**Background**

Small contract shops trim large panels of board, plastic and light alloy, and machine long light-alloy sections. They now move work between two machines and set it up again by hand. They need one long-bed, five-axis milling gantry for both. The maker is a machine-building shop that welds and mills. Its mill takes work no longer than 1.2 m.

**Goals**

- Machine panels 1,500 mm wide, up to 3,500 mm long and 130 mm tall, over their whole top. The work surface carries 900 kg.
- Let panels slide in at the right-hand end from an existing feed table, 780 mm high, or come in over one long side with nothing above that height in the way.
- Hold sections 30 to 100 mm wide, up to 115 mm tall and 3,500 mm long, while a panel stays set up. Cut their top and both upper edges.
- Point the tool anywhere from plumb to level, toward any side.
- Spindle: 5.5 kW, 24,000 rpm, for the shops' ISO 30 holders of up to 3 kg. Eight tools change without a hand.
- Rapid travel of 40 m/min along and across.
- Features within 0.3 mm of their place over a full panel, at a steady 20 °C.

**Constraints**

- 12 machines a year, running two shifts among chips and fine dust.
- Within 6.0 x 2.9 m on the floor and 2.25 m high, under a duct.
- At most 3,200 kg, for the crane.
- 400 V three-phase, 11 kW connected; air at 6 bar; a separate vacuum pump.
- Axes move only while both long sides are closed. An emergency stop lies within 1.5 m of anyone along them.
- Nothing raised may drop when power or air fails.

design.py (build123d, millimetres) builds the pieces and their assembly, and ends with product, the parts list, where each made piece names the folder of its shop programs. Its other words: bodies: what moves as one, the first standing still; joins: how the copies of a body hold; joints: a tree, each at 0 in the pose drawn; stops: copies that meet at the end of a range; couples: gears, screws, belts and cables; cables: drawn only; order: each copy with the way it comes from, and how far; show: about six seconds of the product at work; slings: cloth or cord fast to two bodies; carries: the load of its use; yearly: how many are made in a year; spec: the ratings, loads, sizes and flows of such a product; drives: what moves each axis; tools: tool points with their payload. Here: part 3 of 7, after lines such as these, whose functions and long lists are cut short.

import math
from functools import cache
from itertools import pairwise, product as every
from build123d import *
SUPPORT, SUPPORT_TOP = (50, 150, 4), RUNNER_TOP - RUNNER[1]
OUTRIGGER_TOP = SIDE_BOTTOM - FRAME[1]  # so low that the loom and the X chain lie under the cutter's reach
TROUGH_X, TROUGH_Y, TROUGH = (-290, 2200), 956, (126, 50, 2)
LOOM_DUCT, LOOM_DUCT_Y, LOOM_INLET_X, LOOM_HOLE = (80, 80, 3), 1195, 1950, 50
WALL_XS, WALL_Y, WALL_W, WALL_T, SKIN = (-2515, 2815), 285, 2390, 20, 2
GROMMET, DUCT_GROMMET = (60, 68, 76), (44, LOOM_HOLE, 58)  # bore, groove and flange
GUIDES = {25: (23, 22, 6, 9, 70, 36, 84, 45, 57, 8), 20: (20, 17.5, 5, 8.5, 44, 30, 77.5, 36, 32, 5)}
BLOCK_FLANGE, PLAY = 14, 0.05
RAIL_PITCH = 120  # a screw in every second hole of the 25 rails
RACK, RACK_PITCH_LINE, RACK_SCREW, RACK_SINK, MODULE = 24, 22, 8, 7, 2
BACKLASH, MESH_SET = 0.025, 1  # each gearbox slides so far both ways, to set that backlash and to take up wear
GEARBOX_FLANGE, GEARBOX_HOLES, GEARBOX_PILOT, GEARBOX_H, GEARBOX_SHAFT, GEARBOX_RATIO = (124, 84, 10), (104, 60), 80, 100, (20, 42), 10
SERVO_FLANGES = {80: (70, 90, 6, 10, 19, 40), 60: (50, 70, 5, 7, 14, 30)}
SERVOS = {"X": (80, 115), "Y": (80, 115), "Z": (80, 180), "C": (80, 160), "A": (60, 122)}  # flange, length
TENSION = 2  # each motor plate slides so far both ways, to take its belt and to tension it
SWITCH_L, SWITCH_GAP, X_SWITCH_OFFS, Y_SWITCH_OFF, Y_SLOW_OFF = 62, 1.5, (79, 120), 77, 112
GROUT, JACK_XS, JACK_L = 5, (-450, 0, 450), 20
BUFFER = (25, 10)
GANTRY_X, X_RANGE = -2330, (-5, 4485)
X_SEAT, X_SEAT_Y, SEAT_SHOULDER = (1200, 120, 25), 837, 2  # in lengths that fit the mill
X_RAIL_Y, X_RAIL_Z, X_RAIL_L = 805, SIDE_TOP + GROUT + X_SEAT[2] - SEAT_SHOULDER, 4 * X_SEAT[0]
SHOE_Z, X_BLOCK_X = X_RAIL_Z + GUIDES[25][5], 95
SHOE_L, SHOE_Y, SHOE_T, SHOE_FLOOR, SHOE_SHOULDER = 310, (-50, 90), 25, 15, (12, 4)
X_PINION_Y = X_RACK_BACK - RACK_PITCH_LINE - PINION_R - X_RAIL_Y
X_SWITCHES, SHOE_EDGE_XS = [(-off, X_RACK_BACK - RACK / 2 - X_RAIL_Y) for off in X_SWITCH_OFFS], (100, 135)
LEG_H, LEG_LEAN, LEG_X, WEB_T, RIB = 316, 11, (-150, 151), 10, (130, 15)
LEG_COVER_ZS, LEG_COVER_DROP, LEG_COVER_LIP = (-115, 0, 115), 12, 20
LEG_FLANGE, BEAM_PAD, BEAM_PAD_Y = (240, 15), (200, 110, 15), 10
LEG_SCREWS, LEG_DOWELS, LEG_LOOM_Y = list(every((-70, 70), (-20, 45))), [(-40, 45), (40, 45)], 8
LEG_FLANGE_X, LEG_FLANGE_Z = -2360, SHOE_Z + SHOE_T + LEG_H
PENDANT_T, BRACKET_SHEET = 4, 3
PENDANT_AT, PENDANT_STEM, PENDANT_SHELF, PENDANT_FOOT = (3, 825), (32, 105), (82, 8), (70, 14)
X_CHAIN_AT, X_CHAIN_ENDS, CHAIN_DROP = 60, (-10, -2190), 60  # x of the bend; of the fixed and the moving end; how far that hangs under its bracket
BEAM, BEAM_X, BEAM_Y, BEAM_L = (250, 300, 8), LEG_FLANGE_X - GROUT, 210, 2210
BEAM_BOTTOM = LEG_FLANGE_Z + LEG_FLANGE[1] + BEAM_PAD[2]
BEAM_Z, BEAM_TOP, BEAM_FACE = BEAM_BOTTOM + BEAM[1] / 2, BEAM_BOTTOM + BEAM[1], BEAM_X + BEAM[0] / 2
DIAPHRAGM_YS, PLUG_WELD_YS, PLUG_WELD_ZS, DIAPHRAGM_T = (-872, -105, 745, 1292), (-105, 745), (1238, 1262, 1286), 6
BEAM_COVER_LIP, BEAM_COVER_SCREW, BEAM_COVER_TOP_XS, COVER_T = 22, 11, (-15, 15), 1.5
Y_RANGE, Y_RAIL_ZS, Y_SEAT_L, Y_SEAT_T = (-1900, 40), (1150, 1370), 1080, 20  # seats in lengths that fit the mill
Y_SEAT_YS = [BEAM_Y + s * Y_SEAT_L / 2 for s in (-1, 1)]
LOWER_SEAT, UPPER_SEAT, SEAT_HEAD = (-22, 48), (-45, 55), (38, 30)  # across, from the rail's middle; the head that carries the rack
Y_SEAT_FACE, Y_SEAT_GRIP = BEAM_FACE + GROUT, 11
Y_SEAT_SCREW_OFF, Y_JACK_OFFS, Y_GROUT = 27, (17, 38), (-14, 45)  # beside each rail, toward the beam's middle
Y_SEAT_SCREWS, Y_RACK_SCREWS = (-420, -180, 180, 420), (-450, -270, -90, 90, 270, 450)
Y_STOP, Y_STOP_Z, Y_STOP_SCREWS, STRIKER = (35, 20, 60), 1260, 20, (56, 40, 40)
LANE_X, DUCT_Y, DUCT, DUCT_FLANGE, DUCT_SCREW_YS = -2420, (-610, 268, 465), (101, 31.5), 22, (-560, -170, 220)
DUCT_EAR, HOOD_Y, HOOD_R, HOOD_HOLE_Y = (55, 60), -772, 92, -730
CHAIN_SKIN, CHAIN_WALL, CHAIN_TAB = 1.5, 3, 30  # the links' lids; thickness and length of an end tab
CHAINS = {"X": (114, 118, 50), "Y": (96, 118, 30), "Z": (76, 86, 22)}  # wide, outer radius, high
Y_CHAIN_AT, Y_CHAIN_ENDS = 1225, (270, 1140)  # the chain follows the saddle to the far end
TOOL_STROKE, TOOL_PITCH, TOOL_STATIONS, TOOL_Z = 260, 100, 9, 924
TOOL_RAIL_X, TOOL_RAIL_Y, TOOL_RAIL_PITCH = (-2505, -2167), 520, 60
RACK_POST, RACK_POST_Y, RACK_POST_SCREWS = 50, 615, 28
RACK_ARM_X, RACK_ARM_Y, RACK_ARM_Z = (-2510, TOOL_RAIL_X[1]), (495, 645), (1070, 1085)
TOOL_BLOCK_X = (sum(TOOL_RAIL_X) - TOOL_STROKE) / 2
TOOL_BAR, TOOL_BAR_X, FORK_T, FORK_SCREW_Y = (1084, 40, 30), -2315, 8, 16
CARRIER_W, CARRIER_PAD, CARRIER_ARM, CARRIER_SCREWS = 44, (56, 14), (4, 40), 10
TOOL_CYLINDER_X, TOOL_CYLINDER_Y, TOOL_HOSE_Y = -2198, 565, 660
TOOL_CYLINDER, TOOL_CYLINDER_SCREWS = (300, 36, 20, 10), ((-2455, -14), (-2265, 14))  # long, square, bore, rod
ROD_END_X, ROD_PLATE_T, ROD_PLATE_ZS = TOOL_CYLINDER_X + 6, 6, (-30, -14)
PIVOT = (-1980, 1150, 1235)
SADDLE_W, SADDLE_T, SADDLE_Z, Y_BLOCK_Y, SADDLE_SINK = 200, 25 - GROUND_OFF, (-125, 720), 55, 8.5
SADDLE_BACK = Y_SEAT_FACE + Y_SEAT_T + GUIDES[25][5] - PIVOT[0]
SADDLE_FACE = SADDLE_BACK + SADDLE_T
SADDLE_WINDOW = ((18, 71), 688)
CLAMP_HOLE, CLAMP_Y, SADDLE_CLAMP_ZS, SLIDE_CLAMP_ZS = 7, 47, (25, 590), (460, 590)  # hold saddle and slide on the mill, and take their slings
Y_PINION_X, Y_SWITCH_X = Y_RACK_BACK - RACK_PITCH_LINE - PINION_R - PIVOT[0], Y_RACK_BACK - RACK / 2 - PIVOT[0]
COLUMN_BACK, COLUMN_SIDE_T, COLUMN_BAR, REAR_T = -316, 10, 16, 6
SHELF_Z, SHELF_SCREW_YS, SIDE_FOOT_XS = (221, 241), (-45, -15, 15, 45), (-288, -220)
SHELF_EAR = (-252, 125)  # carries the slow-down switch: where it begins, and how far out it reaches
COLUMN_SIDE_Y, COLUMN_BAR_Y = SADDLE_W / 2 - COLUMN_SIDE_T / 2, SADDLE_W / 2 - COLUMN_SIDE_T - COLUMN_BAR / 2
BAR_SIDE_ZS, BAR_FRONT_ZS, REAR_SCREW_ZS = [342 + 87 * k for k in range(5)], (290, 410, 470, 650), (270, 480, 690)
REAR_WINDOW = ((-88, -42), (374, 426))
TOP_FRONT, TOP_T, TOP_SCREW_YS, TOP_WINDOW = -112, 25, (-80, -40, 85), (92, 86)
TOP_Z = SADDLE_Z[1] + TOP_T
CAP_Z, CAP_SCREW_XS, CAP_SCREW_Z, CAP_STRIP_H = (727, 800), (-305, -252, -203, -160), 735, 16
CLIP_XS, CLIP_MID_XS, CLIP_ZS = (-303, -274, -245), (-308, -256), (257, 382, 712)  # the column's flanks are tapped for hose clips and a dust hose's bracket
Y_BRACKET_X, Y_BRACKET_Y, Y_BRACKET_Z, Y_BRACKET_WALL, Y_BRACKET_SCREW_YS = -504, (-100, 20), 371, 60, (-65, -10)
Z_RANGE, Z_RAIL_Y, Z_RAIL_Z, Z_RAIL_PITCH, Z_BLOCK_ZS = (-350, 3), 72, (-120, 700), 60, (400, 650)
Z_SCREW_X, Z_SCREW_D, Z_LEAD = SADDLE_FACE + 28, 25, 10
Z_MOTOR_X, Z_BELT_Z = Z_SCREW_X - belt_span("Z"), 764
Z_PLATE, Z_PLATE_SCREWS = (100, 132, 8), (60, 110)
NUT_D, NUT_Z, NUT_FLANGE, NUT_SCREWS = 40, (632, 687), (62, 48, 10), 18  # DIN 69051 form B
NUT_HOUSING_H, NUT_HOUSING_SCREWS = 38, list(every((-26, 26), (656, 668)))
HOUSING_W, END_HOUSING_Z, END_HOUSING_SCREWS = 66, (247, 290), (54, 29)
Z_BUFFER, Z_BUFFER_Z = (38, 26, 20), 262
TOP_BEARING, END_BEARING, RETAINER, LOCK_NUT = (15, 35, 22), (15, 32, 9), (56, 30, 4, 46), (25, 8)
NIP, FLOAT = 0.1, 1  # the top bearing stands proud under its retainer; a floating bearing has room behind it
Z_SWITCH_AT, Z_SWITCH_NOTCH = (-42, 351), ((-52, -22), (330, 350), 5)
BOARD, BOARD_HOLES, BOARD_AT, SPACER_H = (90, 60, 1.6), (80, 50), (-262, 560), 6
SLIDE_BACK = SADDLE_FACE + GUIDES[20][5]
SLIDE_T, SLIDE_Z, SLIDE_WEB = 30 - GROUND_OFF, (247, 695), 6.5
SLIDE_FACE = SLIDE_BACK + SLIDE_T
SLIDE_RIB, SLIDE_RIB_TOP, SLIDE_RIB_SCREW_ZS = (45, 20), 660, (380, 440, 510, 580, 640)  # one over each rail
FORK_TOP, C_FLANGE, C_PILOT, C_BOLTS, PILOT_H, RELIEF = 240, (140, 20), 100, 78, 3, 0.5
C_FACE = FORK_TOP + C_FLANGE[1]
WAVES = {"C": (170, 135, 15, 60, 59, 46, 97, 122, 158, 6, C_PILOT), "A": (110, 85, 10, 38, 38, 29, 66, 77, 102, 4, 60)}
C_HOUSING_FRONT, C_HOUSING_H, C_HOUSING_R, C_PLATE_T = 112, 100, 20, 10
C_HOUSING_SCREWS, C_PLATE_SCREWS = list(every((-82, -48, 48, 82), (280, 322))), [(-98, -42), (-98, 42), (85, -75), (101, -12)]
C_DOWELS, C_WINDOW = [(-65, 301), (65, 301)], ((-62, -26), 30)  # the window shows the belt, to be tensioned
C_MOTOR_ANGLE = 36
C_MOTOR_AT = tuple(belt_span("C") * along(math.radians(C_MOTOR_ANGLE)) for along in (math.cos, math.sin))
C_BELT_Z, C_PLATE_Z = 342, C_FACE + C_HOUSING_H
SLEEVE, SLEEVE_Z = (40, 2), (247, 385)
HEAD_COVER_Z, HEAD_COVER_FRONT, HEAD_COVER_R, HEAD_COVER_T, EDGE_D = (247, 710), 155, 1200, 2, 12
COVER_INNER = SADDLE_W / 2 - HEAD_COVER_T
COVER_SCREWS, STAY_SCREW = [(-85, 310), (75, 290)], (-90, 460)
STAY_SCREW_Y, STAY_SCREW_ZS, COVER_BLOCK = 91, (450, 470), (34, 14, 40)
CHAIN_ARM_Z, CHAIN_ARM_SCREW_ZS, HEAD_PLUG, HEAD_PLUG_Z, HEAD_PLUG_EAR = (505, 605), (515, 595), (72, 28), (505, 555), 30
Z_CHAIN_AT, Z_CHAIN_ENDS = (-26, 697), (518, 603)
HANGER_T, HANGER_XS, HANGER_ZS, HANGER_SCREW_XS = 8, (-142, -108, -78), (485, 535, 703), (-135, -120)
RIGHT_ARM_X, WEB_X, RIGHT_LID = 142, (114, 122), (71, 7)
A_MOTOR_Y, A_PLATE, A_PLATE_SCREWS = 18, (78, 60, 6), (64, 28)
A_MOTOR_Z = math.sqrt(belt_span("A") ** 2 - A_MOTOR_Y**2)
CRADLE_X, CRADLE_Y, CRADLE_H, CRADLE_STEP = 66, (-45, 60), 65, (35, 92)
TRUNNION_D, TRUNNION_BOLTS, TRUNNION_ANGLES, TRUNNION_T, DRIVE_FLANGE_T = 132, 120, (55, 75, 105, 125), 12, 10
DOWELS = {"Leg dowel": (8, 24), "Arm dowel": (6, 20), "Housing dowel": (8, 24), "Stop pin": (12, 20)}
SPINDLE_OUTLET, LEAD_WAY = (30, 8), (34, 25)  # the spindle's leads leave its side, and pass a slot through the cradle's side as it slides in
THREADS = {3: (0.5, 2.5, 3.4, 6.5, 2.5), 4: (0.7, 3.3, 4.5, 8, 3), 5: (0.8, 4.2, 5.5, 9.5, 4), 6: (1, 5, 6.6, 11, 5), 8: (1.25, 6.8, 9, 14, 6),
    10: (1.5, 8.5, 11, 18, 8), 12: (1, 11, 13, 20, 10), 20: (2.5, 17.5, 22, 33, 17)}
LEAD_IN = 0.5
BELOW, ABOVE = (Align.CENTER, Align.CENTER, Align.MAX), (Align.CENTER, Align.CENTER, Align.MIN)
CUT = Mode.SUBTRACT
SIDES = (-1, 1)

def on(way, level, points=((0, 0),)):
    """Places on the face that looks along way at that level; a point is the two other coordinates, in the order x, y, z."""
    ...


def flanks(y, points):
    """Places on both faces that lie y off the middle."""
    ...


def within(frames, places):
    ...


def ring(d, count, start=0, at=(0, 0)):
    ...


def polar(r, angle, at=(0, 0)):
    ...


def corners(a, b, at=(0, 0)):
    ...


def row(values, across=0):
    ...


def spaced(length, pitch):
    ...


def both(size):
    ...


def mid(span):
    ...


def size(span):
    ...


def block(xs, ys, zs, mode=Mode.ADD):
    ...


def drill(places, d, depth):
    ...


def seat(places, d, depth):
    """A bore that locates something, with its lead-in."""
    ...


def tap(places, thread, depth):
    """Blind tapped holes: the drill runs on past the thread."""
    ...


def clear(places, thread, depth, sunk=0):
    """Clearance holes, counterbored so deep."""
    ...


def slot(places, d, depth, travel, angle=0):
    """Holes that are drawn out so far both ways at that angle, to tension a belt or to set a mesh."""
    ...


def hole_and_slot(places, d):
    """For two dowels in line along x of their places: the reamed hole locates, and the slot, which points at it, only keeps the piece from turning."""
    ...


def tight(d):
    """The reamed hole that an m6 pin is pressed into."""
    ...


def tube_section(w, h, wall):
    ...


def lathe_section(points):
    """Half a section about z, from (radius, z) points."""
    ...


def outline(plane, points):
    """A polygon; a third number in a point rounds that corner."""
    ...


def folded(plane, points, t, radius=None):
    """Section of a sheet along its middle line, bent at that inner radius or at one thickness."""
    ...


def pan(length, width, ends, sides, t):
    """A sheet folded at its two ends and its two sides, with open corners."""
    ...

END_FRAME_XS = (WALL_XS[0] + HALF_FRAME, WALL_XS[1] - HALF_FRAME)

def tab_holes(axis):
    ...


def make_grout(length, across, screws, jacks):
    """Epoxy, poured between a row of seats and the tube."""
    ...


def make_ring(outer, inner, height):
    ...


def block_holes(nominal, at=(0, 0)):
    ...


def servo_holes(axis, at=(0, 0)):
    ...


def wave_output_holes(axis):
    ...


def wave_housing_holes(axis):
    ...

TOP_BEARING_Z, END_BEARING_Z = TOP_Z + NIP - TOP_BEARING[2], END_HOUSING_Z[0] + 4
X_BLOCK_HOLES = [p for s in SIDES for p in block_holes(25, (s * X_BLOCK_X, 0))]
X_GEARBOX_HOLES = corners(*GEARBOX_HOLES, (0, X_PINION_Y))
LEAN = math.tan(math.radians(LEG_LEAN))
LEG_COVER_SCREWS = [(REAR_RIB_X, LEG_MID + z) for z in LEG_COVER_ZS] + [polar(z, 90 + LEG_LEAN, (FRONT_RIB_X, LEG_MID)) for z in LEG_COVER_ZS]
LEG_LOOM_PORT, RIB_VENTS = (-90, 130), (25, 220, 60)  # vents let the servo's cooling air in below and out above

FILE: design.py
def make_shoe():
    """Both guide blocks lie against its shoulder, and are screwed from above."""
    with BuildPart() as shoe:
        edge, (width, drop) = GUIDES[25][4] / 2, SHOE_SHOULDER
        block(both(SHOE_L), SHOE_Y, (0, SHOE_T))
        block(both(SHOE_L), (edge, edge + width), (-drop, 0))
        x, y = GEARBOX_FLANGE[0] / 2 + 1, X_PINION_Y - GEARBOX_FLANGE[1] / 2 - 3
        extrude(outline(Plane.XY.offset(SHOE_FLOOR), [(-x, y, 10.5), (x, y, 10.5), (x, SHOE_Y[1]), (-x, SHOE_Y[1])]), SHOE_T, mode=CUT)
        slot(on("+z", SHOE_FLOOR, [(0, X_PINION_Y)]), GEARBOX_PILOT, SHOE_FLOOR + drop, MESH_SET, 90)
        drill(on("+z", SHOE_FLOOR, X_GEARBOX_HOLES), 6, SHOE_FLOOR)
        drill(on("+z", SHOE_T, X_SWITCHES), 12, SHOE_T)
        clear(on("+z", SHOE_T, X_BLOCK_HOLES), 8, SHOE_T + drop, sunk=9)
        tap(on("+y", SHOE_Y[1], row(SHOE_EDGE_XS, SHOE_T / 2)), 6, 12)
    return shoe.part


def make_leg_web():
    with BuildPart() as web:
        extrude(outline(Plane.XZ, [(LEG_X[0], 0), (LEG_X[1], 0), (LEG_X[1] - LEAN * LEG_H, LEG_H), (LEG_X[0], LEG_H)]), WEB_T / 2, both=True)
    return web.part


def make_rib(lean, vented=False):
    """Tapped in both edges, so that it serves either leg."""
    with BuildPart() as rib:
        x, z, skew = LEG_H / 2 / math.cos(math.radians(lean)), RIB[1] / 2, RIB[1] / 2 * math.tan(math.radians(lean))
        extrude(outline(Plane.XZ, [(-x - skew, -z), (x - skew, -z), (x + skew, z), (skew - x, z)]), RIB[0] / 2, both=True)
        tap(on("+y", RIB[0] / 2, row(LEG_COVER_ZS)) + on("-y", -RIB[0] / 2, row(LEG_COVER_ZS)), 5, 10)
        if vented:
            drill(on("+z", RIB[1] / 2, corners(*RIB_VENTS[1:])), RIB_VENTS[0], RIB[1])
    return rib.part


def make_rear_rib():
    return make_rib(0, vented=True)


def make_front_rib():
    return make_rib(LEG_LEAN)


def make_leg_flange():
    with BuildPart() as flange:
        length, t = LEG_FLANGE
        block(both(length), SHOE_Y, (0, t))
        clear(on("+z", t, LEG_SCREWS), 10, t)
        drill(on("+z", t, LEG_DOWELS), 8, t)
        drill(on("+z", t, [(0, LEG_LOOM_Y)]), LOOM_HOLE, t)
    return flange.part


LEG_COVER_Z = (SHOE_T - LEG_COVER_DROP, SHOE_T + LEG_H + LEG_FLANGE[1])


def make_near_leg_cover():
    """y runs from the ribs' outer edges; the lip laps the sloping rib."""
    with BuildPart() as cover:
        slope = Plane((LEG_X[1] + 8, 0, SHOE_T), x_dir=(1, 0, LEAN), z_dir=(-LEAN, 0, 1))
        extrude(folded(slope, [(-2 * SHOE_L, -SKIN / 2), (SKIN / 2, -SKIN / 2), (SKIN / 2, LEG_COVER_LIP)], SKIN), 2 * LEG_H, both=True)
        block((LEG_X[0], SHOE_L), both(RIB[0]), LEG_COVER_Z, Mode.INTERSECT)
        with Locations(slope):  # the lip's ends are square to its bend
            for zs in ((-LEG_H, 2 - LEG_COVER_DROP), (LEG_H + LEG_FLANGE[1] + 4, 2 * LEG_H)):
                block((-SKIN, RIB[1]), both(RIB[0]), zs, CUT)
        clear(on("-y", -SKIN, LEG_COVER_SCREWS), 5, SKIN)
    return cover.part


def make_far_leg_cover():
    """Lets the loom in, and leaves room for the X chain's bracket."""
    with BuildPart() as cover:
        (low, high), notch = LEG_COVER_Z, (SHOE_EDGE_XS[0] - 17, SHOE_T + 1)
        extrude(outline(Plane.XZ, [(LEG_X[0], low), (notch[0], low), notch, (LEG_X[1], notch[1]), (LEG_X[1] - LEAN * (high - notch[1]), high), (LEG_X[0], high)]), -SKIN)
        clear(on("+y", SKIN, LEG_COVER_SCREWS), 5, SKIN)
        drill(on("+y", SKIN, [LEG_LOOM_PORT]), GROMMET[1], SKIN)
    return cover.part

def make_pendant_rest():
    with BuildPart() as rest:
        with BuildSketch(Plane.XZ):
            z = 0
            for w, h in (PENDANT_FOOT, PENDANT_SHELF, PENDANT_STEM):
                with Locations((0, z)):
                    Rectangle(w, h, align=(Align.CENTER, Align.MIN))
                z += h
            with Locations((0, z - PENDANT_STEM[0])):
                SlotOverall(PENDANT_STEM[0] - 10, 5, mode=CUT)
        extrude(amount=PENDANT_T)
    return rest.part


X_CHAIN_Z = OUTRIGGER_TOP + TROUGH[2] + CHAINS["X"][1]
X_BRACKET_FLOOR = X_CHAIN_Z + CHAINS["X"][1] + CHAIN_DROP - SHOE_Z


def make_chain_block():
    """Hangs the X chain's moving end under its bracket."""
    with BuildPart() as hanger:
        Box(CHAIN_TAB, CHAINS["X"][0], CHAIN_DROP, align=ABOVE)
        holes = [(0, y) for y in tab_holes("X")]
        tap(on("-z", 0, holes) + on("+z", CHAIN_DROP, holes), 5, 13)
    return hanger.part


def make_x_chain_bracket():
    """y runs from the far shoe's outer edge."""
    with BuildPart() as bracket:
        t, lane = BRACKET_SHEET, TROUGH_Y - X_RAIL_Y - SHOE_Y[1]
        section = folded(Plane.YZ.offset(SHOE_EDGE_XS[0] - 15),
            [(t / 2, SHOE_T - 1), (t / 2, X_BRACKET_FLOOR + t / 2), (lane + CHAINS["X"][0] / 2, X_BRACKET_FLOOR + t / 2)], t)
        extrude(section, size(SHOE_EDGE_XS) + 30)
        clear(on("+y", t, row(SHOE_EDGE_XS, SHOE_T / 2)), 6, t)
        clear(on("-z", X_BRACKET_FLOOR, [(X_CHAIN_ENDS[1] - CHAIN_TAB / 2 - GANTRY_X, lane + y) for y in tab_holes("X")]), 5, t)
    return bracket.part


# ---------------------------------------------------------------- beam: lies along y about its own middle
Y_STOP_YS = [PIVOT[1] + end + s * (STRIKER[1] / 2 + BUFFER[1] + Y_STOP[1] / 2) for s, end in zip(SIDES, Y_RANGE)]
Y_STOP_HOLES = [(y, Y_STOP_Z + s * Y_STOP_SCREWS) for y, s in every(Y_STOP_YS, SIDES)]
Y_SEAT_HOLES = [(y + s, z - side * Y_SEAT_SCREW_OFF) for (side, z), y, s in every(zip(SIDES, Y_RAIL_ZS), Y_SEAT_YS, Y_SEAT_SCREWS)]
Y_JACKS = [(y + s, z - side * off) for (side, z), y, s, off in every(zip(SIDES, Y_RAIL_ZS), Y_SEAT_YS, JACK_XS, Y_JACK_OFFS)]
DUCT_HOLES = [(LANE_X + DUCT[0] / 2 + DUCT_FLANGE / 2 + 1, y) for y in DUCT_SCREW_YS]
Y_CHAIN_HOLES = [(LANE_X + x, Y_CHAIN_ENDS[0] - CHAIN_TAB / 2) for x in tab_holes("Y")]
BEAM_COVER_YS = [BEAM_Y + s * (BEAM_L / 2 - BEAM_COVER_SCREW) for s in SIDES]
LEG_LOOM_YS = [s * (X_RAIL_Y + LEG_LOOM_Y) for s in SIDES]
ON_BEAM = Pos(BEAM_X, BEAM_Y, BEAM_Z)


def make_beam():
    with BuildPart() as beam:
        wall, rear = BEAM[2], BEAM_FACE - BEAM[0]
        extrude(Rot(0, 0, 90) * tube_section(*BEAM), BEAM_L / 2, both=True)
        plugs = list(every(PLUG_WELD_YS, PLUG_WELD_ZS))
        for d, places in (
            (8, on("+x", BEAM_FACE, Y_SEAT_HOLES)),
            (6, on("+x", BEAM_FACE, Y_STOP_HOLES)),
            (16, on("+x", BEAM_FACE, plugs) + on("-x", rear, plugs)),
            (5, on("+z", BEAM_TOP, DUCT_HOLES + Y_CHAIN_HOLES + [(BEAM_X + x, y) for y, x in every(BEAM_COVER_YS, BEAM_COVER_TOP_XS)])),
            (5, on("+x", BEAM_FACE, row(BEAM_COVER_YS, BEAM_Z)) + on("-x", rear, row(BEAM_COVER_YS, BEAM_Z))),
            (LOOM_HOLE, on("+z", BEAM_TOP, [(LANE_X, HOOD_HOLE_Y)]) + on("-z", BEAM_BOTTOM, [(LEG_FLANGE_X, y) for y in LEG_LOOM_YS])),
        ):
            drill(within([ON_BEAM.inverse()], places), d, wall)
    return beam.part


def make_diaphragm():
    with BuildPart() as diaphragm:
        with BuildSketch(Plane.XZ):
            RectangleRounded(BEAM[0] - 2 * BEAM[2] - 0.4, BEAM[1] - 2 * BEAM[2] - 0.4, 2 * BEAM[2])
            Circle(70, mode=CUT)
        extrude(amount=DIAPHRAGM_T / 2, both=True)
    return diaphragm.part


def make_beam_pad():
    """Both pads are faced in one plane after welding."""
    with BuildPart() as pad:
        t = BEAM_PAD[2]
        with Locations((0, BEAM_PAD_Y)):
            Box(*BEAM_PAD, align=ABOVE)
        drill(on("-z", 0, LEG_SCREWS), 10, t)
        drill(on("-z", 0, LEG_DOWELS), tight(8), t)
        drill(on("-z", 0, [(0, LEG_LOOM_Y)]), LOOM_HOLE, t)
    return pad.part


def make_beam_cover():
    """A pan over the beam's end: z runs from its outer face toward the beam, y is up."""
    with BuildPart() as cover:
        w, h, z = BEAM[0] + 2 * COVER_T, BEAM[1] + 2 * COVER_T, 2 * COVER_T + BEAM_COVER_SCREW
        pan(w, h, (BEAM_COVER_LIP + COVER_T,) * 2, (BEAM_COVER_LIP + COVER_T,) * 2, COVER_T)
        clear(on("+y", h / 2, row(BEAM_COVER_TOP_XS, z)) + on("+x", w / 2, [(0, z)]) + on("-x", -w / 2, [(0, z)]), 5, COVER_T)
    return cover.part


def make_y_seat(across, side):
    """Lies on the beam's face: y is up from the rail's middle. Its screws and jacks stay in reach beside the rail."""
    with BuildPart() as bar:
        edge, shoulder = -GUIDES[25][0] / 2, Y_SEAT_T + SEAT_SHOULDER
        top = [(across[1], SEAT_HEAD[1]), SEAT_HEAD, (SEAT_HEAD[0], Y_SEAT_T)] if side > 0 else [(across[1], Y_SEAT_T)]
        extrude(outline(Plane.YZ, [(across[0], 0), (across[1], 0), *top, (edge, Y_SEAT_T), (edge, shoulder), (across[0], shoulder)]), Y_SEAT_L / 2, both=True)
        clear(on("+z", shoulder, row(Y_SEAT_SCREWS, -side * Y_SEAT_SCREW_OFF)), 8, shoulder, sunk=shoulder - Y_SEAT_GRIP)
        drill(on("+z", shoulder, [(x, -side * off) for x, off in every(JACK_XS, Y_JACK_OFFS)]), 6, shoulder)
        tap(on("+z", Y_SEAT_T, row(spaced(Y_SEAT_L, RAIL_PITCH))), 6, 14)
        if side > 0:
            tap(on("+y", across[1], row(Y_RACK_SCREWS, SEAT_HEAD[1] - RACK_SCREW)), 6, 10)
    return bar.part


def make_lower_y_seat():
    return make_y_seat(LOWER_SEAT, -1)


def make_upper_y_seat():
    return make_y_seat(UPPER_SEAT, 1)


def make_y_grout():
    return make_grout(2 * Y_SEAT_L, Y_GROUT, row((y + s - BEAM_Y for y, s in every(Y_SEAT_YS, Y_SEAT_SCREWS)), Y_SEAT_SCREW_OFF),
        [(y + s - BEAM_Y, off) for y, s, off in every(Y_SEAT_YS, JACK_XS, Y_JACK_OFFS)])


Y_RACK_YS = [y + s for y, s in every(Y_SEAT_YS, Y_RACK_SCREWS)]


def make_y_stop():
    with BuildPart() as stop:
        Box(*Y_STOP)
        clear(on("+x", Y_STOP[0] / 2, [(0, s * Y_STOP_SCREWS) for s in SIDES]), 6, Y_STOP[0])
        drill(on("+y", Y_STOP[1] / 2), 6, Y_STOP[1])
    return stop.part


# ---------------------------------------------------------------- cable duct and return hood; their origin is the lane's middle on the beam's top
def ear(y, z):
    with BuildSketch(Plane.YZ) as sketch:
        with Locations((y - DUCT_EAR[0] / 2, z - DUCT_EAR[0] / 2)):
            Circle(DUCT_EAR[0] / 2)
            Rectangle(DUCT_EAR[0], DUCT_EAR[0] / 2 - 5, align=(Align.CENTER, Align.MAX))
    return sketch.sketch


def make_y_duct():
    """Covers the cables up to the chain's fixed end; its walls run on as guides."""
    with BuildPart() as duct:
        x, top, t = (DUCT[0] - COVER_T) / 2, DUCT[1] - COVER_T / 2, COVER_T
        extrude(folded(Plane.XZ.offset(-DUCT_Y[2]), [(-x, 0), (-x, top), (x, top), (x, t / 2), (x + t / 2 + DUCT_FLANGE, t / 2)], t), DUCT_Y[2] - DUCT_Y[0])
        block(both(DUCT[0]), DUCT_Y[1:], (DUCT[1] - 3 * t, DUCT[1]), CUT)
        for s in SIDES:
            extrude(Pos(s * x, 0, 0) * ear(DUCT_Y[2], DUCT_EAR[1]), t / 2, both=True)
        drill(on("+x", DUCT[0], [(DUCT_Y[2] - DUCT_EAR[0] / 2, DUCT_EAR[1] - 22)]), 14, 2 * DUCT[0])
        clear(on("+z", t, [(a - LANE_X, b) for a, b in DUCT_HOLES]), 5, t)
    return duct.part


def make_hood_band():
    with BuildPart() as band:
        with BuildSketch(Plane.YZ):
            with Locations((HOOD_Y, HOOD_R)):
                Circle(HOOD_R)
                Circle(HOOD_R - COVER_T, mode=CUT)
                Rectangle(HOOD_R, 2 * HOOD_R, align=(Align.MIN, Align.CENTER), mode=CUT)
            with Locations((HOOD_Y, 2 * HOOD_R)):
                Rectangle(DUCT_Y[0] - HOOD_Y, COVER_T, align=(Align.MIN, Align.MAX))
        extrude(amount=DUCT[0] / 2 - COVER_T, both=True)
    return band.part


def make_hood_cheek():
    with BuildPart() as cheek:
        with BuildSketch(Plane.YZ):
            with Locations((HOOD_Y, HOOD_R)):
                Circle(HOOD_R)
                Rectangle(DUCT_Y[0] - HOOD_Y, 2 * HOOD_R, align=(Align.MIN, Align.CENTER))
        extrude(amount=COVER_T / 2, both=True)
        extrude(ear(DUCT_Y[0] - 2, 2 * HOOD_R + 16), COVER_T / 2, both=True)
        drill(on("+x", COVER_T, [(DUCT_Y[0] - 2 - DUCT_EAR[0] / 2, 2 * HOOD_R - 14)]), 14, 2 * COVER_T)
    return cheek.part


# ---------------------------------------------------------------- tool rack
TOOL_YS = spaced(TOOL_STATIONS * TOOL_PITCH, TOOL_PITCH)
TOOL_BAR_TOP, CARRIER_TOP = TOOL_Z - FORK_T / 2, RACK_ARM_Z[0] - GUIDES[20][5]
FORK_HOLES = [y + s * FORK_SCREW_Y for y, s in every(TOOL_YS, SIDES)]
CYLINDER_Z = RACK_ARM_Z[0] - TOOL_CYLINDER[1] / 2
TOOL_RAIL_ROW, RACK_POST_HOLES = spaced(size(TOOL_RAIL_X), TOOL_RAIL_PITCH), corners(RACK_POST_SCREWS, RACK_POST_SCREWS)
TOOL_CYLINDER_HOLES = [(x, s * TOOL_CYLINDER_Y + y) for s, (x, y) in every(SIDES, TOOL_CYLINDER_SCREWS)]


def make_rack_post():
    with BuildPart() as post:
        Box(RACK_POST, RACK_POST, RACK_ARM_Z[0] - SUPPORT_TOP, align=BELOW)
        tap(on("+z", 0, RACK_POST_HOLES), 8, 18)
    return post.part


def make_rack_arm():
    """Carries a rail and a cylinder under it; turned over, it serves the other side."""
    with BuildPart() as arm:
        t = size(RACK_ARM_Z)
        block(RACK_ARM_X, RACK_ARM_Y, both(t))
        clear(on("+z", t / 2, [(END_FRAME_XS[0] + x, RACK_POST_Y + y) for x, y in RACK_POST_HOLES]), 8, t)
        drill(on("+z", t / 2, row((mid(TOOL_RAIL_X) + x for x in TOOL_RAIL_ROW), TOOL_RAIL_Y)), 5, t)
        drill(on("+z", t / 2, [(x, abs(y)) for x, y in TOOL_CYLINDER_HOLES]), 4, t)
    return arm.part


def make_tool_carrier():
    """Its origin is the middle of the face that bears on the guide block."""
    with BuildPart() as carrier:
        pad, front, bar = CARRIER_PAD[0] / 2, ROD_END_X - TOOL_BLOCK_X, TOOL_BAR_X - TOOL_BLOCK_X
        low, half, foot = -CARRIER_ARM[1], TOOL_BAR[1] / 2, TOOL_BAR_TOP - CARRIER_TOP
        underside = [(-pad, -CARRIER_PAD[1]), (pad, -CARRIER_PAD[1], 11), (pad + 40, low), (bar - half, low, 11),
            (bar - half, foot), (bar + half, foot), (bar + half, low, 11), (front, low)]
        extrude(outline(Plane.XZ, [*underside, (front, -CARRIER_ARM[0]), (pad + 40, -CARRIER_ARM[0], 11), (pad + 10, 0), (-pad, 0)]), CARRIER_W / 2, both=True)
        clear(on("+z", 0, block_holes(20)), 5, CARRIER_PAD[1])
        tap(on("-z", foot, row((bar - CARRIER_SCREWS, bar + CARRIER_SCREWS))), 6, 17)
        tap(on("+x", front, [(0, z) for z in ROD_PLATE_ZS]), 5, 12)
    return carrier.part


def make_tool_bar():
    with BuildPart() as bar:
        Box(*TOOL_BAR, align=BELOW)
        tap(on("+z", 0, row(FORK_HOLES)), 6, 15)
        clear(on("+z", 0, corners(2 * TOOL_RAIL_Y, 2 * CARRIER_SCREWS)), 6, TOOL_BAR[2])
    return bar.part


def make_rod_plate():
    with BuildPart() as plate:
        reach, rod = TOOL_CYLINDER_Y - TOOL_RAIL_Y, CYLINDER_Z - CARRIER_TOP
        over = [(reach + 12, rod + 11, 4), (reach - 12, rod + 11, 4), (10, -CARRIER_ARM[0], 4), (-14, -CARRIER_ARM[0], 4)]  # passes under the rail
        extrude(outline(Plane.YZ, [(-14, -CARRIER_ARM[1], 4), (16, -CARRIER_ARM[1], 4), (reach + 12, rod - 12, 4), *over]), ROD_PLATE_T / 2, both=True)
        clear(on("+x", ROD_PLATE_T / 2, [(0, z) for z in ROD_PLATE_ZS]), 5, ROD_PLATE_T)
        clear(on("+x", ROD_PLATE_T / 2, [(reach, rod)]), 6, ROD_PLATE_T)
    return plate.part


# ---------------------------------------------------------------- saddle and column
Y_BLOCKS = [(s * Y_BLOCK_Y, z - PIVOT[2]) for z, s in every(Y_RAIL_ZS, SIDES)]
Y_BLOCK_HOLES = [p for at in Y_BLOCKS for p in block_holes(25, at)]
Z_RAIL_HOLES = [(s * Z_RAIL_Y, mid(Z_RAIL_Z) + z) for s, z in every(SIDES, spaced(size(Z_RAIL_Z), Z_RAIL_PITCH))]
STRIKER_Z = Y_STOP_Z - PIVOT[2]
STRIKER_HOLES = [(0, STRIKER_Z + s * 10) for s in SIDES]
SHELF_HOLES = row(SHELF_SCREW_YS, mid(SHELF_Z))
BAR_HOLES = [(s * COLUMN_BAR_Y, z) for s, z in every(SIDES, BAR_FRONT_ZS)]
END_HOUSING_HOLES = corners(*END_HOUSING_SCREWS, (0, mid(END_HOUSING_Z)))
TOP_HOLES = [(SADDLE_BACK + SADDLE_T / 2, y) for y in TOP_SCREW_YS]
SIDE_END_HOLES = [(x, s * COLUMN_SIDE_Y) for s, x in every(SIDES, SIDE_FOOT_XS)]
Y_GEARBOX_HOLES = corners(*GEARBOX_HOLES[::-1], (Y_PINION_X, 0))
Y_SWITCHES = [(Y_SWITCH_X, s * Y_SWITCH_OFF) for s in SIDES]
Y_SLOW_SWITCH, Y_SLOW_LEAD = (Y_SWITCH_X, -Y_SLOW_OFF), (Y_SWITCH_X + 15, 305)  # its lead goes in through the column's side
COLUMN_Z, COLUMN_BAR_X = (SHELF_Z[1], SADDLE_Z[1]), SADDLE_BACK - COLUMN_BAR / 2
REAR_HOLES = [(s * COLUMN_SIDE_Y, z) for s, z in every(SIDES, REAR_SCREW_ZS)]
REAR_FACE = COLUMN_BACK - REAR_T
HANGER_Y = CHAINS["Z"][1] + HANGER_T / 2
CAP_HOLES = row(CAP_SCREW_XS, CAP_SCREW_Z)
RETAINER_HOLES, Z_PLATE_HOLES = ring(RETAINER[3], 4, 45), corners(*Z_PLATE_SCREWS, (Z_MOTOR_X, 0))
Y_BRACKET_HOLES = row(Y_BRACKET_SCREW_YS, Y_BRACKET_Z - 26)


def make_saddle():
    with BuildPart() as saddle:
        block((SADDLE_BACK, SADDLE_FACE), both(SADDLE_W), SADDLE_Z)
        (y0, y1), low = SADDLE_WINDOW
        extrude(outline(Plane.YZ.offset(SADDLE_BACK), [(y0, low, 6), (y1, low, 6), (y1, SADDLE_Z[1]), (y0, SADDLE_Z[1])]), SADDLE_T, mode=CUT)
        clear(on("+x", SADDLE_FACE, Y_BLOCK_HOLES + STRIKER_HOLES + SHELF_HOLES), 8, SADDLE_T, SADDLE_SINK)
        clear(on("+x", SADDLE_FACE, BAR_HOLES), 5, SADDLE_T, sunk=6)
        tap(on("+x", SADDLE_FACE, Z_RAIL_HOLES + END_HOUSING_HOLES), 5, 13)
        drill(on("+x", SADDLE_FACE, [Z_SWITCH_AT]), 12, SADDLE_T)
        tap(on("+z", SADDLE_Z[1], TOP_HOLES), 8, 18)
        tap(flanks(SADDLE_W / 2, [(SADDLE_BACK + SADDLE_T / 2, z) for z in BAR_SIDE_ZS]), 4, 7)
        drill(on("+x", SADDLE_FACE, list(every((-CLAMP_Y, CLAMP_Y), SADDLE_CLAMP_ZS))), CLAMP_HOLE, SADDLE_T)
    return saddle.part


def make_striker():
    with BuildPart() as striker:
        block((-STRIKER[0], 0), both(STRIKER[1]), both(STRIKER[2]))
        tap(on("+x", 0, [(y, z - STRIKER_Z) for y, z in STRIKER_HOLES]), 8, 17)
    return striker.part


def make_shelf():
    with BuildPart() as shelf:
        t = size(SHELF_Z)
        edge, (start, out) = SADDLE_W / 2, SHELF_EAR
        extrude(outline(Plane.XY.offset(SHELF_Z[0]), [(COLUMN_BACK, -edge), (start, -edge, 6), (start, -out), (SADDLE_BACK, -out),
            (SADDLE_BACK, edge), (COLUMN_BACK, edge)]), t)
        slot(on("+z", SHELF_Z[1], [(Y_PINION_X, 0)]), GEARBOX_PILOT, t, MESH_SET)
        drill(on("+z", SHELF_Z[1], Y_GEARBOX_HOLES), 6, t)
        drill(on("+z", SHELF_Z[1], Y_SWITCHES + [Y_SLOW_SWITCH]), 12, t)
        clear(on("+z", SHELF_Z[1], SIDE_END_HOLES), 5, t)
        tap(on("+x", SADDLE_BACK, SHELF_HOLES), 8, 17)
        tap(flanks(SADDLE_W / 2, row(CLIP_XS[:2], mid(SHELF_Z))), 4, 7)
    return shelf.part


def make_column_bar():
    with BuildPart() as bar:
        block(both(COLUMN_BAR), both(COLUMN_BAR), (COLUMN_Z[0] + 10, COLUMN_Z[1] - 10))
        drill(on("+x", COLUMN_BAR / 2, [(0, z) for z in BAR_FRONT_ZS]) + on("+y", COLUMN_BAR / 2, [(0, z) for z in BAR_SIDE_ZS]), 5, COLUMN_BAR)
    return bar.part


def make_column_side():
    with BuildPart() as side:
        t = COLUMN_SIDE_T
        block((COLUMN_BACK, SADDLE_BACK), both(t), COLUMN_Z)
        clear(on("+y", t / 2, [(COLUMN_BAR_X, z) for z in BAR_SIDE_ZS]), 5, t)
        tap(on("+y", t / 2, corners(*BOARD_HOLES[::-1], BOARD_AT)), 3, 6)
        drill(on("+y", t / 2, [Y_SLOW_LEAD]), 10, t)
        drill(on("+y", t / 2, [hole for xs, z in zip((CLIP_XS, CLIP_MID_XS, (*CAP_SCREW_XS[:2], COLUMN_BAR_X)), CLIP_ZS) for hole in row(xs, z)]), 4, t)
        tap(on("-z", COLUMN_Z[0], row(SIDE_FOOT_XS)) + on("+z", COLUMN_Z[1], row(SIDE_FOOT_XS)), 5, 13)
        tap(on("-x", COLUMN_BACK, [(0, z) for z in REAR_SCREW_ZS]), 4, 12)
    return side.part


def make_column_rear():
    with BuildPart() as rear:
        with BuildSketch(Plane.YZ.offset(REAR_FACE)):
            with Locations((0, mid((SHELF_Z[0], COLUMN_Z[1])))):
                Rectangle(SADDLE_W, COLUMN_Z[1] - SHELF_Z[0])
            with Locations(tuple(map(mid, REAR_WINDOW))):
                RectangleRounded(*map(size, REAR_WINDOW), 12, mode=CUT)
            with Locations((0, 620)), GridLocations(0, 16, 1, 8):  # vents for the motors
                SlotOverall(110, 7, mode=CUT)
        extrude(amount=REAR_T)
        clear(on("-x", REAR_FACE, REAR_HOLES), 4, REAR_T)
        drill(on("-x", REAR_FACE, Y_BRACKET_HOLES), 5, REAR_T)
    return rear.part


def make_y_chain_bracket():
    with BuildPart() as bracket:
        t, (y0, y1), lane = BRACKET_SHEET, Y_BRACKET_Y, LANE_X - PIVOT[0]
        z, end = Y_BRACKET_Z - t / 2, REAR_FACE - 2.5 * t
        extrude(folded(Plane.YZ.offset(Y_BRACKET_X), [(y0, z), (y1 - t / 2, z), (y1 - t / 2, z + Y_BRACKET_WALL)], t), end - Y_BRACKET_X)
        extrude(folded(Plane.XZ.offset(-y1 + 2.5 * t), [(end - t, z), (REAR_FACE - t / 2, z), (REAR_FACE - t / 2, z - 38)], t), y1 - y0 - 2.5 * t - 12)
        block((lane - CHAINS["Y"][0] / 2 - 2, lane + CHAINS["Y"][0] / 2 + 2), (y1 - 3 * t, y1), (z - t, Y_BRACKET_Z + CHAINS["Y"][2] + 4), CUT)
        clear(on("-x", REAR_FACE - t, Y_BRACKET_HOLES), 5, t)
        clear(on("+z", Y_BRACKET_Z, [(lane + x, Y_CHAIN_ENDS[1] - CHAIN_TAB / 2 - PIVOT[1]) for x in tab_holes("Y")]), 5, t)
    return bracket.part


def make_top_plate():
    with BuildPart() as plate:
        block((REAR_FACE, TOP_FRONT), both(SADDLE_W), (SADDLE_Z[1], TOP_Z))
        with BuildSketch(Plane.XY.offset(SADDLE_Z[1])):
            with Locations((Z_MOTOR_X, 0)):
                RectangleRounded(*TOP_WINDOW, 10.5)  # the Z servo lifts out through it
        extrude(amount=TOP_T, mode=CUT)
        tap(on("+z", TOP_Z, Z_PLATE_HOLES), 6, 13)
        seat(on("+z", TOP_Z, [(Z_SCREW_X, 0)]), TOP_BEARING[1], TOP_BEARING[2] - NIP)
        drill(on("+z", TOP_Z, [(Z_SCREW_X, 0)]), RETAINER[1], TOP_T)
        tap(on("+z", TOP_Z, [(Z_SCREW_X + x, y) for x, y in RETAINER_HOLES]), 4, 10)
        clear(on("+z", TOP_Z, TOP_HOLES), 8, TOP_T)
        clear(on("+z", TOP_Z, SIDE_END_HOLES), 5, TOP_T)
        clear(on("+z", TOP_Z, row(HANGER_SCREW_XS, HANGER_Y)), 4, TOP_T)
        tap(flanks(SADDLE_W / 2, CAP_HOLES), 4, 9)
    return plate.part


def make_motor_plate(axis, sizes):
    """A steel plate that carries a servo, about the servo's axis."""
    with BuildPart() as plate:
        (*across, t), (pilot, _, screw, *_) = sizes, SERVO_FLANGES[SERVOS[axis][0]]
        with BuildSketch():
            RectangleRounded(*across, 5)
            Circle(pilot / 2 + 0.2, mode=CUT)
        extrude(amount=t)
        drill(on("+z", t, servo_holes(axis)), screw, t)
        if axis == "Z":
            slot(on("+z", t, corners(*Z_PLATE_SCREWS)), THREADS[6][2], t, TENSION)
        else:
            drill(on("+z", t, corners(*A_PLATE_SCREWS)), 5, t)
    return plate.part


def make_z_motor_plate():
    return make_motor_plate("Z", Z_PLATE)


def make_a_motor_plate():
    return make_motor_plate("A", A_PLATE)


def make_retainer():
    with BuildPart() as retainer:
        with BuildSketch():
            Circle(RETAINER[0] / 2 + 1)
            Circle(RETAINER[1] / 2, mode=CUT)
        extrude(amount=RETAINER[2])
        clear(on("+z", RETAINER[2], RETAINER_HOLES), 4, RETAINER[2])
    return retainer.part


CAP_X = mid((REAR_FACE, TOP_FRONT))


def make_cap():
    """Its origin is the middle of its top."""
    with BuildPart() as cap:
        width, skirt = SADDLE_W + 2 * COVER_T, (-size(CAP_Z),) * 2
        pan(TOP_FRONT - REAR_FACE + 2 * COVER_T + 1, width, skirt, skirt, COVER_T)
        holes = [(x - CAP_X, z - CAP_Z[1]) for x, z in CAP_HOLES]
        clear(on("+y", width / 2, holes) + on("-y", -width / 2, holes), 4, COVER_T)
    return cap.part


def make_cap_strip():
    """Spreads the screws' hold along the cap's hem."""
    with BuildPart() as strip:
        block((REAR_FACE + COVER_T, TOP_FRONT - COVER_T), both(COVER_T), (CAP_Z[0], CAP_Z[0] + CAP_STRIP_H))
        clear(on("+y", COVER_T / 2, CAP_HOLES), 4, COVER_T)
    return strip.part


def make_end_housing():
    """Carries the screw's floating bearing and the lower buffer; its origin lies on the screw's axis."""
    with BuildPart() as housing:
        h, back, front = size(END_HOUSING_Z), SADDLE_FACE - Z_SCREW_X, SLIDE_FACE - SLIDE_WEB - 2 - Z_SCREW_X
        block((back, front), both(HOUSING_W), (0, h))
        drill(on("+z", h), NUT_D + 2, END_HOUSING_Z[1] - Z_BUFFER_Z)
        seat(on("+z", Z_BUFFER_Z - END_HOUSING_Z[0]), END_BEARING[1], Z_BUFFER_Z - END_BEARING_Z + FLOAT)
        drill(on("+z", h), 26, h)
        clear(on("+x", front, corners(*END_HOUSING_SCREWS, (0, h / 2))), 5, front - back, sunk=6)
    return housing.part


def make_nut_housing():
    with BuildPart() as housing:
        front = SLIDE_FACE - SLIDE_WEB - Z_SCREW_X
        block((SADDLE_FACE + 2 - Z_SCREW_X, front), both(HOUSING_W), (-NUT_HOUSING_H, 0))
        seat(on("+z", 0), NUT_D, NUT_HOUSING_H)
        tap(on("+z", 0, corners(2 * NUT_SCREWS, 2 * NUT_SCREWS)), 6, 12)
        tap(on("+x", front, [(y, z - NUT_Z[1]) for y, z in NUT_HOUSING_SCREWS]), 6, 15)
    return housing.part


def z_tab_holes(end):
    return [(Z_CHAIN_AT[0] + x, Z_CHAIN_ENDS[end] - CHAIN_TAB / 2) for x in tab_holes("Z")]


Z_CHAIN_FRONT = Z_CHAIN_AT[0] + CHAINS["Z"][0] / 2


def make_chain_hanger():
    """Reaches from the top plate over the slide, down to the Z chain's fixed end."""
    with BuildPart() as hanger:
        (x0, x1, x2), (z0, z1, z2), top = HANGER_XS, HANGER_ZS, SADDLE_Z[1]
        extrude(outline(Plane.XZ, [(x0, top), (x0, z2), (x1, z2, 6), (x1, z0), (Z_CHAIN_FRONT, z0), (Z_CHAIN_FRONT, z1), (x2, z1, 6), (x2, top)]),
            HANGER_T / 2, both=True)
        tap(on("+z", top, row(HANGER_SCREW_XS)), 4, 12)
        drill(on("+y", HANGER_T / 2, z_tab_holes(0)), 5, HANGER_T)
    return hanger.part


# ---------------------------------------------------------------- slide, C housing and curved cover
Z_BLOCKS = [(s * Z_RAIL_Y, z) for s, z in every(SIDES, Z_BLOCK_ZS)]
Z_BLOCK_HOLES = [p for at in Z_BLOCKS for p in corners(GUIDES[20][8], GUIDES[20][7], at)]
STAY_HOLES = [(-STAY_SCREW_Y, z) for z in CHAIN_ARM_SCREW_ZS] + [(s * STAY_SCREW_Y, z) for s, z in every(SIDES, STAY_SCREW_ZS)]

SLIDE_RIB_HOLES = [(s * Z_RAIL_Y, z) for s, z in every(SIDES, SLIDE_RIB_SCREW_ZS)]
HEAD_PLUG_HOLES = [(Z_CHAIN_AT[0] + s * HEAD_PLUG_EAR, mid(HEAD_PLUG_Z)) for s in SIDES]


def make_slide():
    with BuildPart() as slide:
        block((SLIDE_BACK, SLIDE_FACE), both(SADDLE_W), SLIDE_Z)
        block((SLIDE_BACK, SLIDE_FACE - SLIDE_WEB), both(HOUSING_W + 2), SLIDE_Z, CUT)
        with BuildSketch(Plane.YZ.offset(SLIDE_BACK)):  # opens the limit switch at the top of the stroke
            with Locations(tuple(map(mid, Z_SWITCH_NOTCH[:2]))):
                RectangleRounded(*map(size, Z_SWITCH_NOTCH[:2]), 6)
        extrude(amount=Z_SWITCH_NOTCH[2], mode=CUT)
        clear(on("+x", SLIDE_FACE, Z_BLOCK_HOLES), 5, SLIDE_T, sunk=5.5)
        clear(on("+x", SLIDE_FACE, NUT_HOUSING_SCREWS), 6, SLIDE_WEB)
        clear(on("-x", SLIDE_BACK, C_HOUSING_SCREWS + SLIDE_RIB_HOLES), 8, SLIDE_T, sunk=10)
        clear(on("-x", SLIDE_BACK, STAY_HOLES), 5, SLIDE_T, sunk=12)
        hole_and_slot(on("+x", SLIDE_FACE, C_DOWELS), DOWELS["Housing dowel"][0])
        drill(on("+x", SLIDE_FACE, list(every((-CLAMP_Y, CLAMP_Y), SLIDE_CLAMP_ZS))), CLAMP_HOLE, SLIDE_T)
    return slide.part


def make_slide_rib():
    with BuildPart() as rib:
        block((SLIDE_FACE, SLIDE_FACE + SLIDE_RIB[0]), both(SLIDE_RIB[1]), (C_PLATE_Z + 0.5, SLIDE_RIB_TOP))
        tap(on("-x", SLIDE_FACE, [(0, z) for z in SLIDE_RIB_SCREW_ZS]), 8, 18)
    return rib.part


def c_outline(z, inset=0):
    back, front, y = SLIDE_FACE + inset, C_HOUSING_FRONT - inset, COVER_INNER - inset
    return outline(Plane.XY.offset(z), [(back, -y), (front, -y, C_HOUSING_R), (front, y, C_HOUSING_R), (back, y)])


def make_c_housing():
    with BuildPart() as housing:
        d, _, step = WAVES["C"][:3]
        extrude(c_outline(C_FACE), C_HOUSING_H)
        drill(on("+z", C_PLATE_Z), d + 10, C_HOUSING_H - step - 20)
        drill(on("+z", C_PLATE_Z, [C_MOTOR_AT]), 52, C_PLATE_Z - C_BELT_Z + 15)
        seat(on("+z", C_FACE + step + 20), d, 20)
        drill(on("+z", C_PLATE_Z), C_FLANGE[0] + 2, C_HOUSING_H)
        drill(on("-z", C_FACE, wave_housing_holes("C")), 6, step)
        tap(on("+z", C_PLATE_Z, C_PLATE_SCREWS), 6, 13)
        block((C_HOUSING_FRONT / 2, C_HOUSING_FRONT), C_WINDOW[0], (C_PLATE_Z - C_WINDOW[1], C_PLATE_Z), CUT)
        tap(on("-x", SLIDE_FACE, C_HOUSING_SCREWS), 8, 18)
        drill(on("-x", SLIDE_FACE, C_DOWELS), tight(DOWELS["Housing dowel"][0]), 16)
        tap(on("+y", COVER_INNER, COVER_SCREWS) + on("-y", -COVER_INNER, COVER_SCREWS), 4, 10)
    return housing.part


def make_c_motor_plate():
    with BuildPart() as plate:
        top = C_PLATE_Z + C_PLATE_T
        extrude(c_outline(C_PLATE_Z, TENSION + 0.5), C_PLATE_T)
        with BuildSketch(Plane.XY.offset(C_PLATE_Z)):  # room for the slide's ribs
            with Locations(*((SLIDE_FACE, s * COVER_INNER) for s in SIDES)):
                RectangleRounded(2 * (SLIDE_RIB[0] + 2 * TENSION + 1), 2 * (COVER_INNER - Z_RAIL_Y + 2 * TENSION + 1) + SLIDE_RIB[1], 6.5)
        extrude(amount=C_PLATE_T, mode=CUT)
        seat(on("+z", top, [C_MOTOR_AT]), SERVO_FLANGES[80][0], C_PLATE_T)
        drill(on("+z", top), SLEEVE[0] + 2 * TENSION + 2, C_PLATE_T)
        drill(on("+z", top, servo_holes("C", C_MOTOR_AT)), 6, C_PLATE_T)
        slot(on("+z", top, C_PLATE_SCREWS), THREADS[6][2], C_PLATE_T, TENSION, C_MOTOR_ANGLE)
    return plate.part


C_BOLT_HOLES = ring(C_BOLTS, 8, 22.5)


def spigot(d, z, way):
    """Corners of a pilot that stands out of the face at z, from its root to its lead-in; its clearance comes off the pilot."""
    r = (d - 0.03) / 2
    return [(r, z), (r, z + way * (PILOT_H - LEAD_IN)), (r - LEAD_IN, z + way * PILOT_H)]


def make_c_flange():
    """Pilots in the C gear above and in the fork below, where the pilot's face bears; z = 0 is the fork's top."""
    with BuildPart() as flange:
        (d, t), sleeve, bore = C_FLANGE, SLEEVE[0] / 2 + PLAY, SLEEVE[0] / 2 - SLEEVE[1]
        step, foot = SLEEVE_Z[0] - FORK_TOP, RELIEF - PILOT_H
        revolve(lathe_section([(bore, foot), *spigot(C_PILOT, RELIEF, -1)[::-1], (d / 2, RELIEF), (d / 2, t),
            *spigot(C_PILOT, t, 1), (sleeve, t + PILOT_H), (sleeve, step), (bore, step)]), Axis.Z)
        clear(on("-z", 0, wave_output_holes("C")), 6, t, sunk=7)
        drill(on("-z", foot, C_BOLT_HOLES), 8, t + 2 * PILOT_H)
    return flange.part


def make_cable_sleeve():
    """Keeps the cables off the C gear's fast input shaft."""
    return make_ring(SLEEVE[0], SLEEVE[0] - 2 * SLEEVE[1], size(SLEEVE_Z))


def make_chain_arm():
    """Carries the Z chain's moving end and the head's plug."""
    with BuildPart() as arm:
        inner = -CHAINS["Z"][1]
        block((SLIDE_FACE, Z_CHAIN_FRONT), (-COVER_INNER, inner), CHAIN_ARM_Z)
        tap(on("-x", SLIDE_FACE, STAY_HOLES[:2]), 5, 14)
        drill(on("+y", inner, z_tab_holes(1) + HEAD_PLUG_HOLES), 5, COVER_INNER + inner)
    return arm.part


def make_head_plug():
    """Here the head's own leads part from the loom, to change the spindle, the C belt or the leads."""
    with BuildPart() as plug:
        (width, depth), back = HEAD_PLUG, -CHAINS["Z"][1]
        block((Z_CHAIN_AT[0] - width / 2, Z_CHAIN_AT[0] + width / 2), (back, back + depth), HEAD_PLUG_Z)
        clear(on("+y", back + depth, HEAD_PLUG_HOLES), 5, depth)
    return plug.part


def make_cover_block():
    with BuildPart() as stay:
        (reach, t, h), z = COVER_BLOCK, STAY_SCREW[1]
        block((SLIDE_FACE, SLIDE_FACE + reach), both(t), (z - h / 2, z + h / 2))
        tap(on("-x", SLIDE_FACE, [(0, z) for z in STAY_SCREW_ZS]), 5, 14)
        drill(on("+y", t / 2, [STAY_SCREW]), 4, t)
    return stay.part


COVER_CENTRE = (HEAD_COVER_FRONT - HEAD_COVER_R, HEAD_COVER_Z[0])
COVER_ANGLE = math.degrees(math.asin(size(HEAD_COVER_Z) / HEAD_COVER_R))
EDGE_R, EDGE_Y = HEAD_COVER_R - EDGE_D / 2, (SADDLE_W - EDGE_D) / 2
EDGE_TOUCH = math.sqrt(HEAD_COVER_T * (EDGE_D - HEAD_COVER_T))
COVER_AXIS = Axis((COVER_CENTRE[0], 0, COVER_CENTRE[1]), (0, -1, 0))


def make_cover_side():
    with BuildPart() as side:
        with BuildSketch(Plane.XZ):
            with Locations(COVER_CENTRE):
                Circle(EDGE_R - EDGE_TOUCH)
            with Locations((SLIDE_FACE, HEAD_COVER_Z[0])):
                Rectangle(HEAD_COVER_R, size(HEAD_COVER_Z) - 2, align=(Align.MIN, Align.MIN), mode=Mode.INTERSECT)
        extrude(amount=HEAD_COVER_T / 2, both=True)
        clear(on("+y", HEAD_COVER_T / 2, [*COVER_SCREWS, STAY_SCREW]), 4, HEAD_COVER_T)
    return side.part


def make_cover_front():
    with BuildPart() as front:
        with BuildSketch(Plane.XY.offset(HEAD_COVER_Z[0])):
            with Locations((HEAD_COVER_FRONT - HEAD_COVER_T / 2, 0)):
                Rectangle(HEAD_COVER_T, 2 * (EDGE_Y - EDGE_TOUCH))
        revolve(axis=COVER_AXIS, revolution_arc=COVER_ANGLE)
    return front.part


def make_cover_edge():
    """A rolled rod that rounds the corner between side and front."""
    with BuildPart() as edge:
        with BuildSketch(Plane.XY.offset(HEAD_COVER_Z[0])):
            with Locations((HEAD_COVER_FRONT - EDGE_D / 2, 0)):
                Circle(EDGE_D / 2)
        revolve(axis=COVER_AXIS, revolution_arc=COVER_ANGLE)
    return edge.part


# ---------------------------------------------------------------- fork and cradle
A_MOTOR_AT = (A_MOTOR_Y, A_MOTOR_Z)
A_PLATE_X, A_PLATE_HOLES = WEB_X[0] - A_PLATE[2], corners(*A_PLATE_SCREWS, A_MOTOR_AT)
TRUNNION_HOLES = [polar(TRUNNION_BOLTS / 2, s * a) for s, a in every(SIDES, TRUNNION_ANGLES)]
A_OUTPUT_X = CRADLE_X + DRIVE_FLANGE_T
BAY_LID_T, SHIELD_T = 3, 1.5
LEAD_SLOT = ((-CRADLE_X - 1, 0), (CRADLE_Y[0], CRADLE_Y[0] + LEAD_WAY[1]), both(LEAD_WAY[0]))
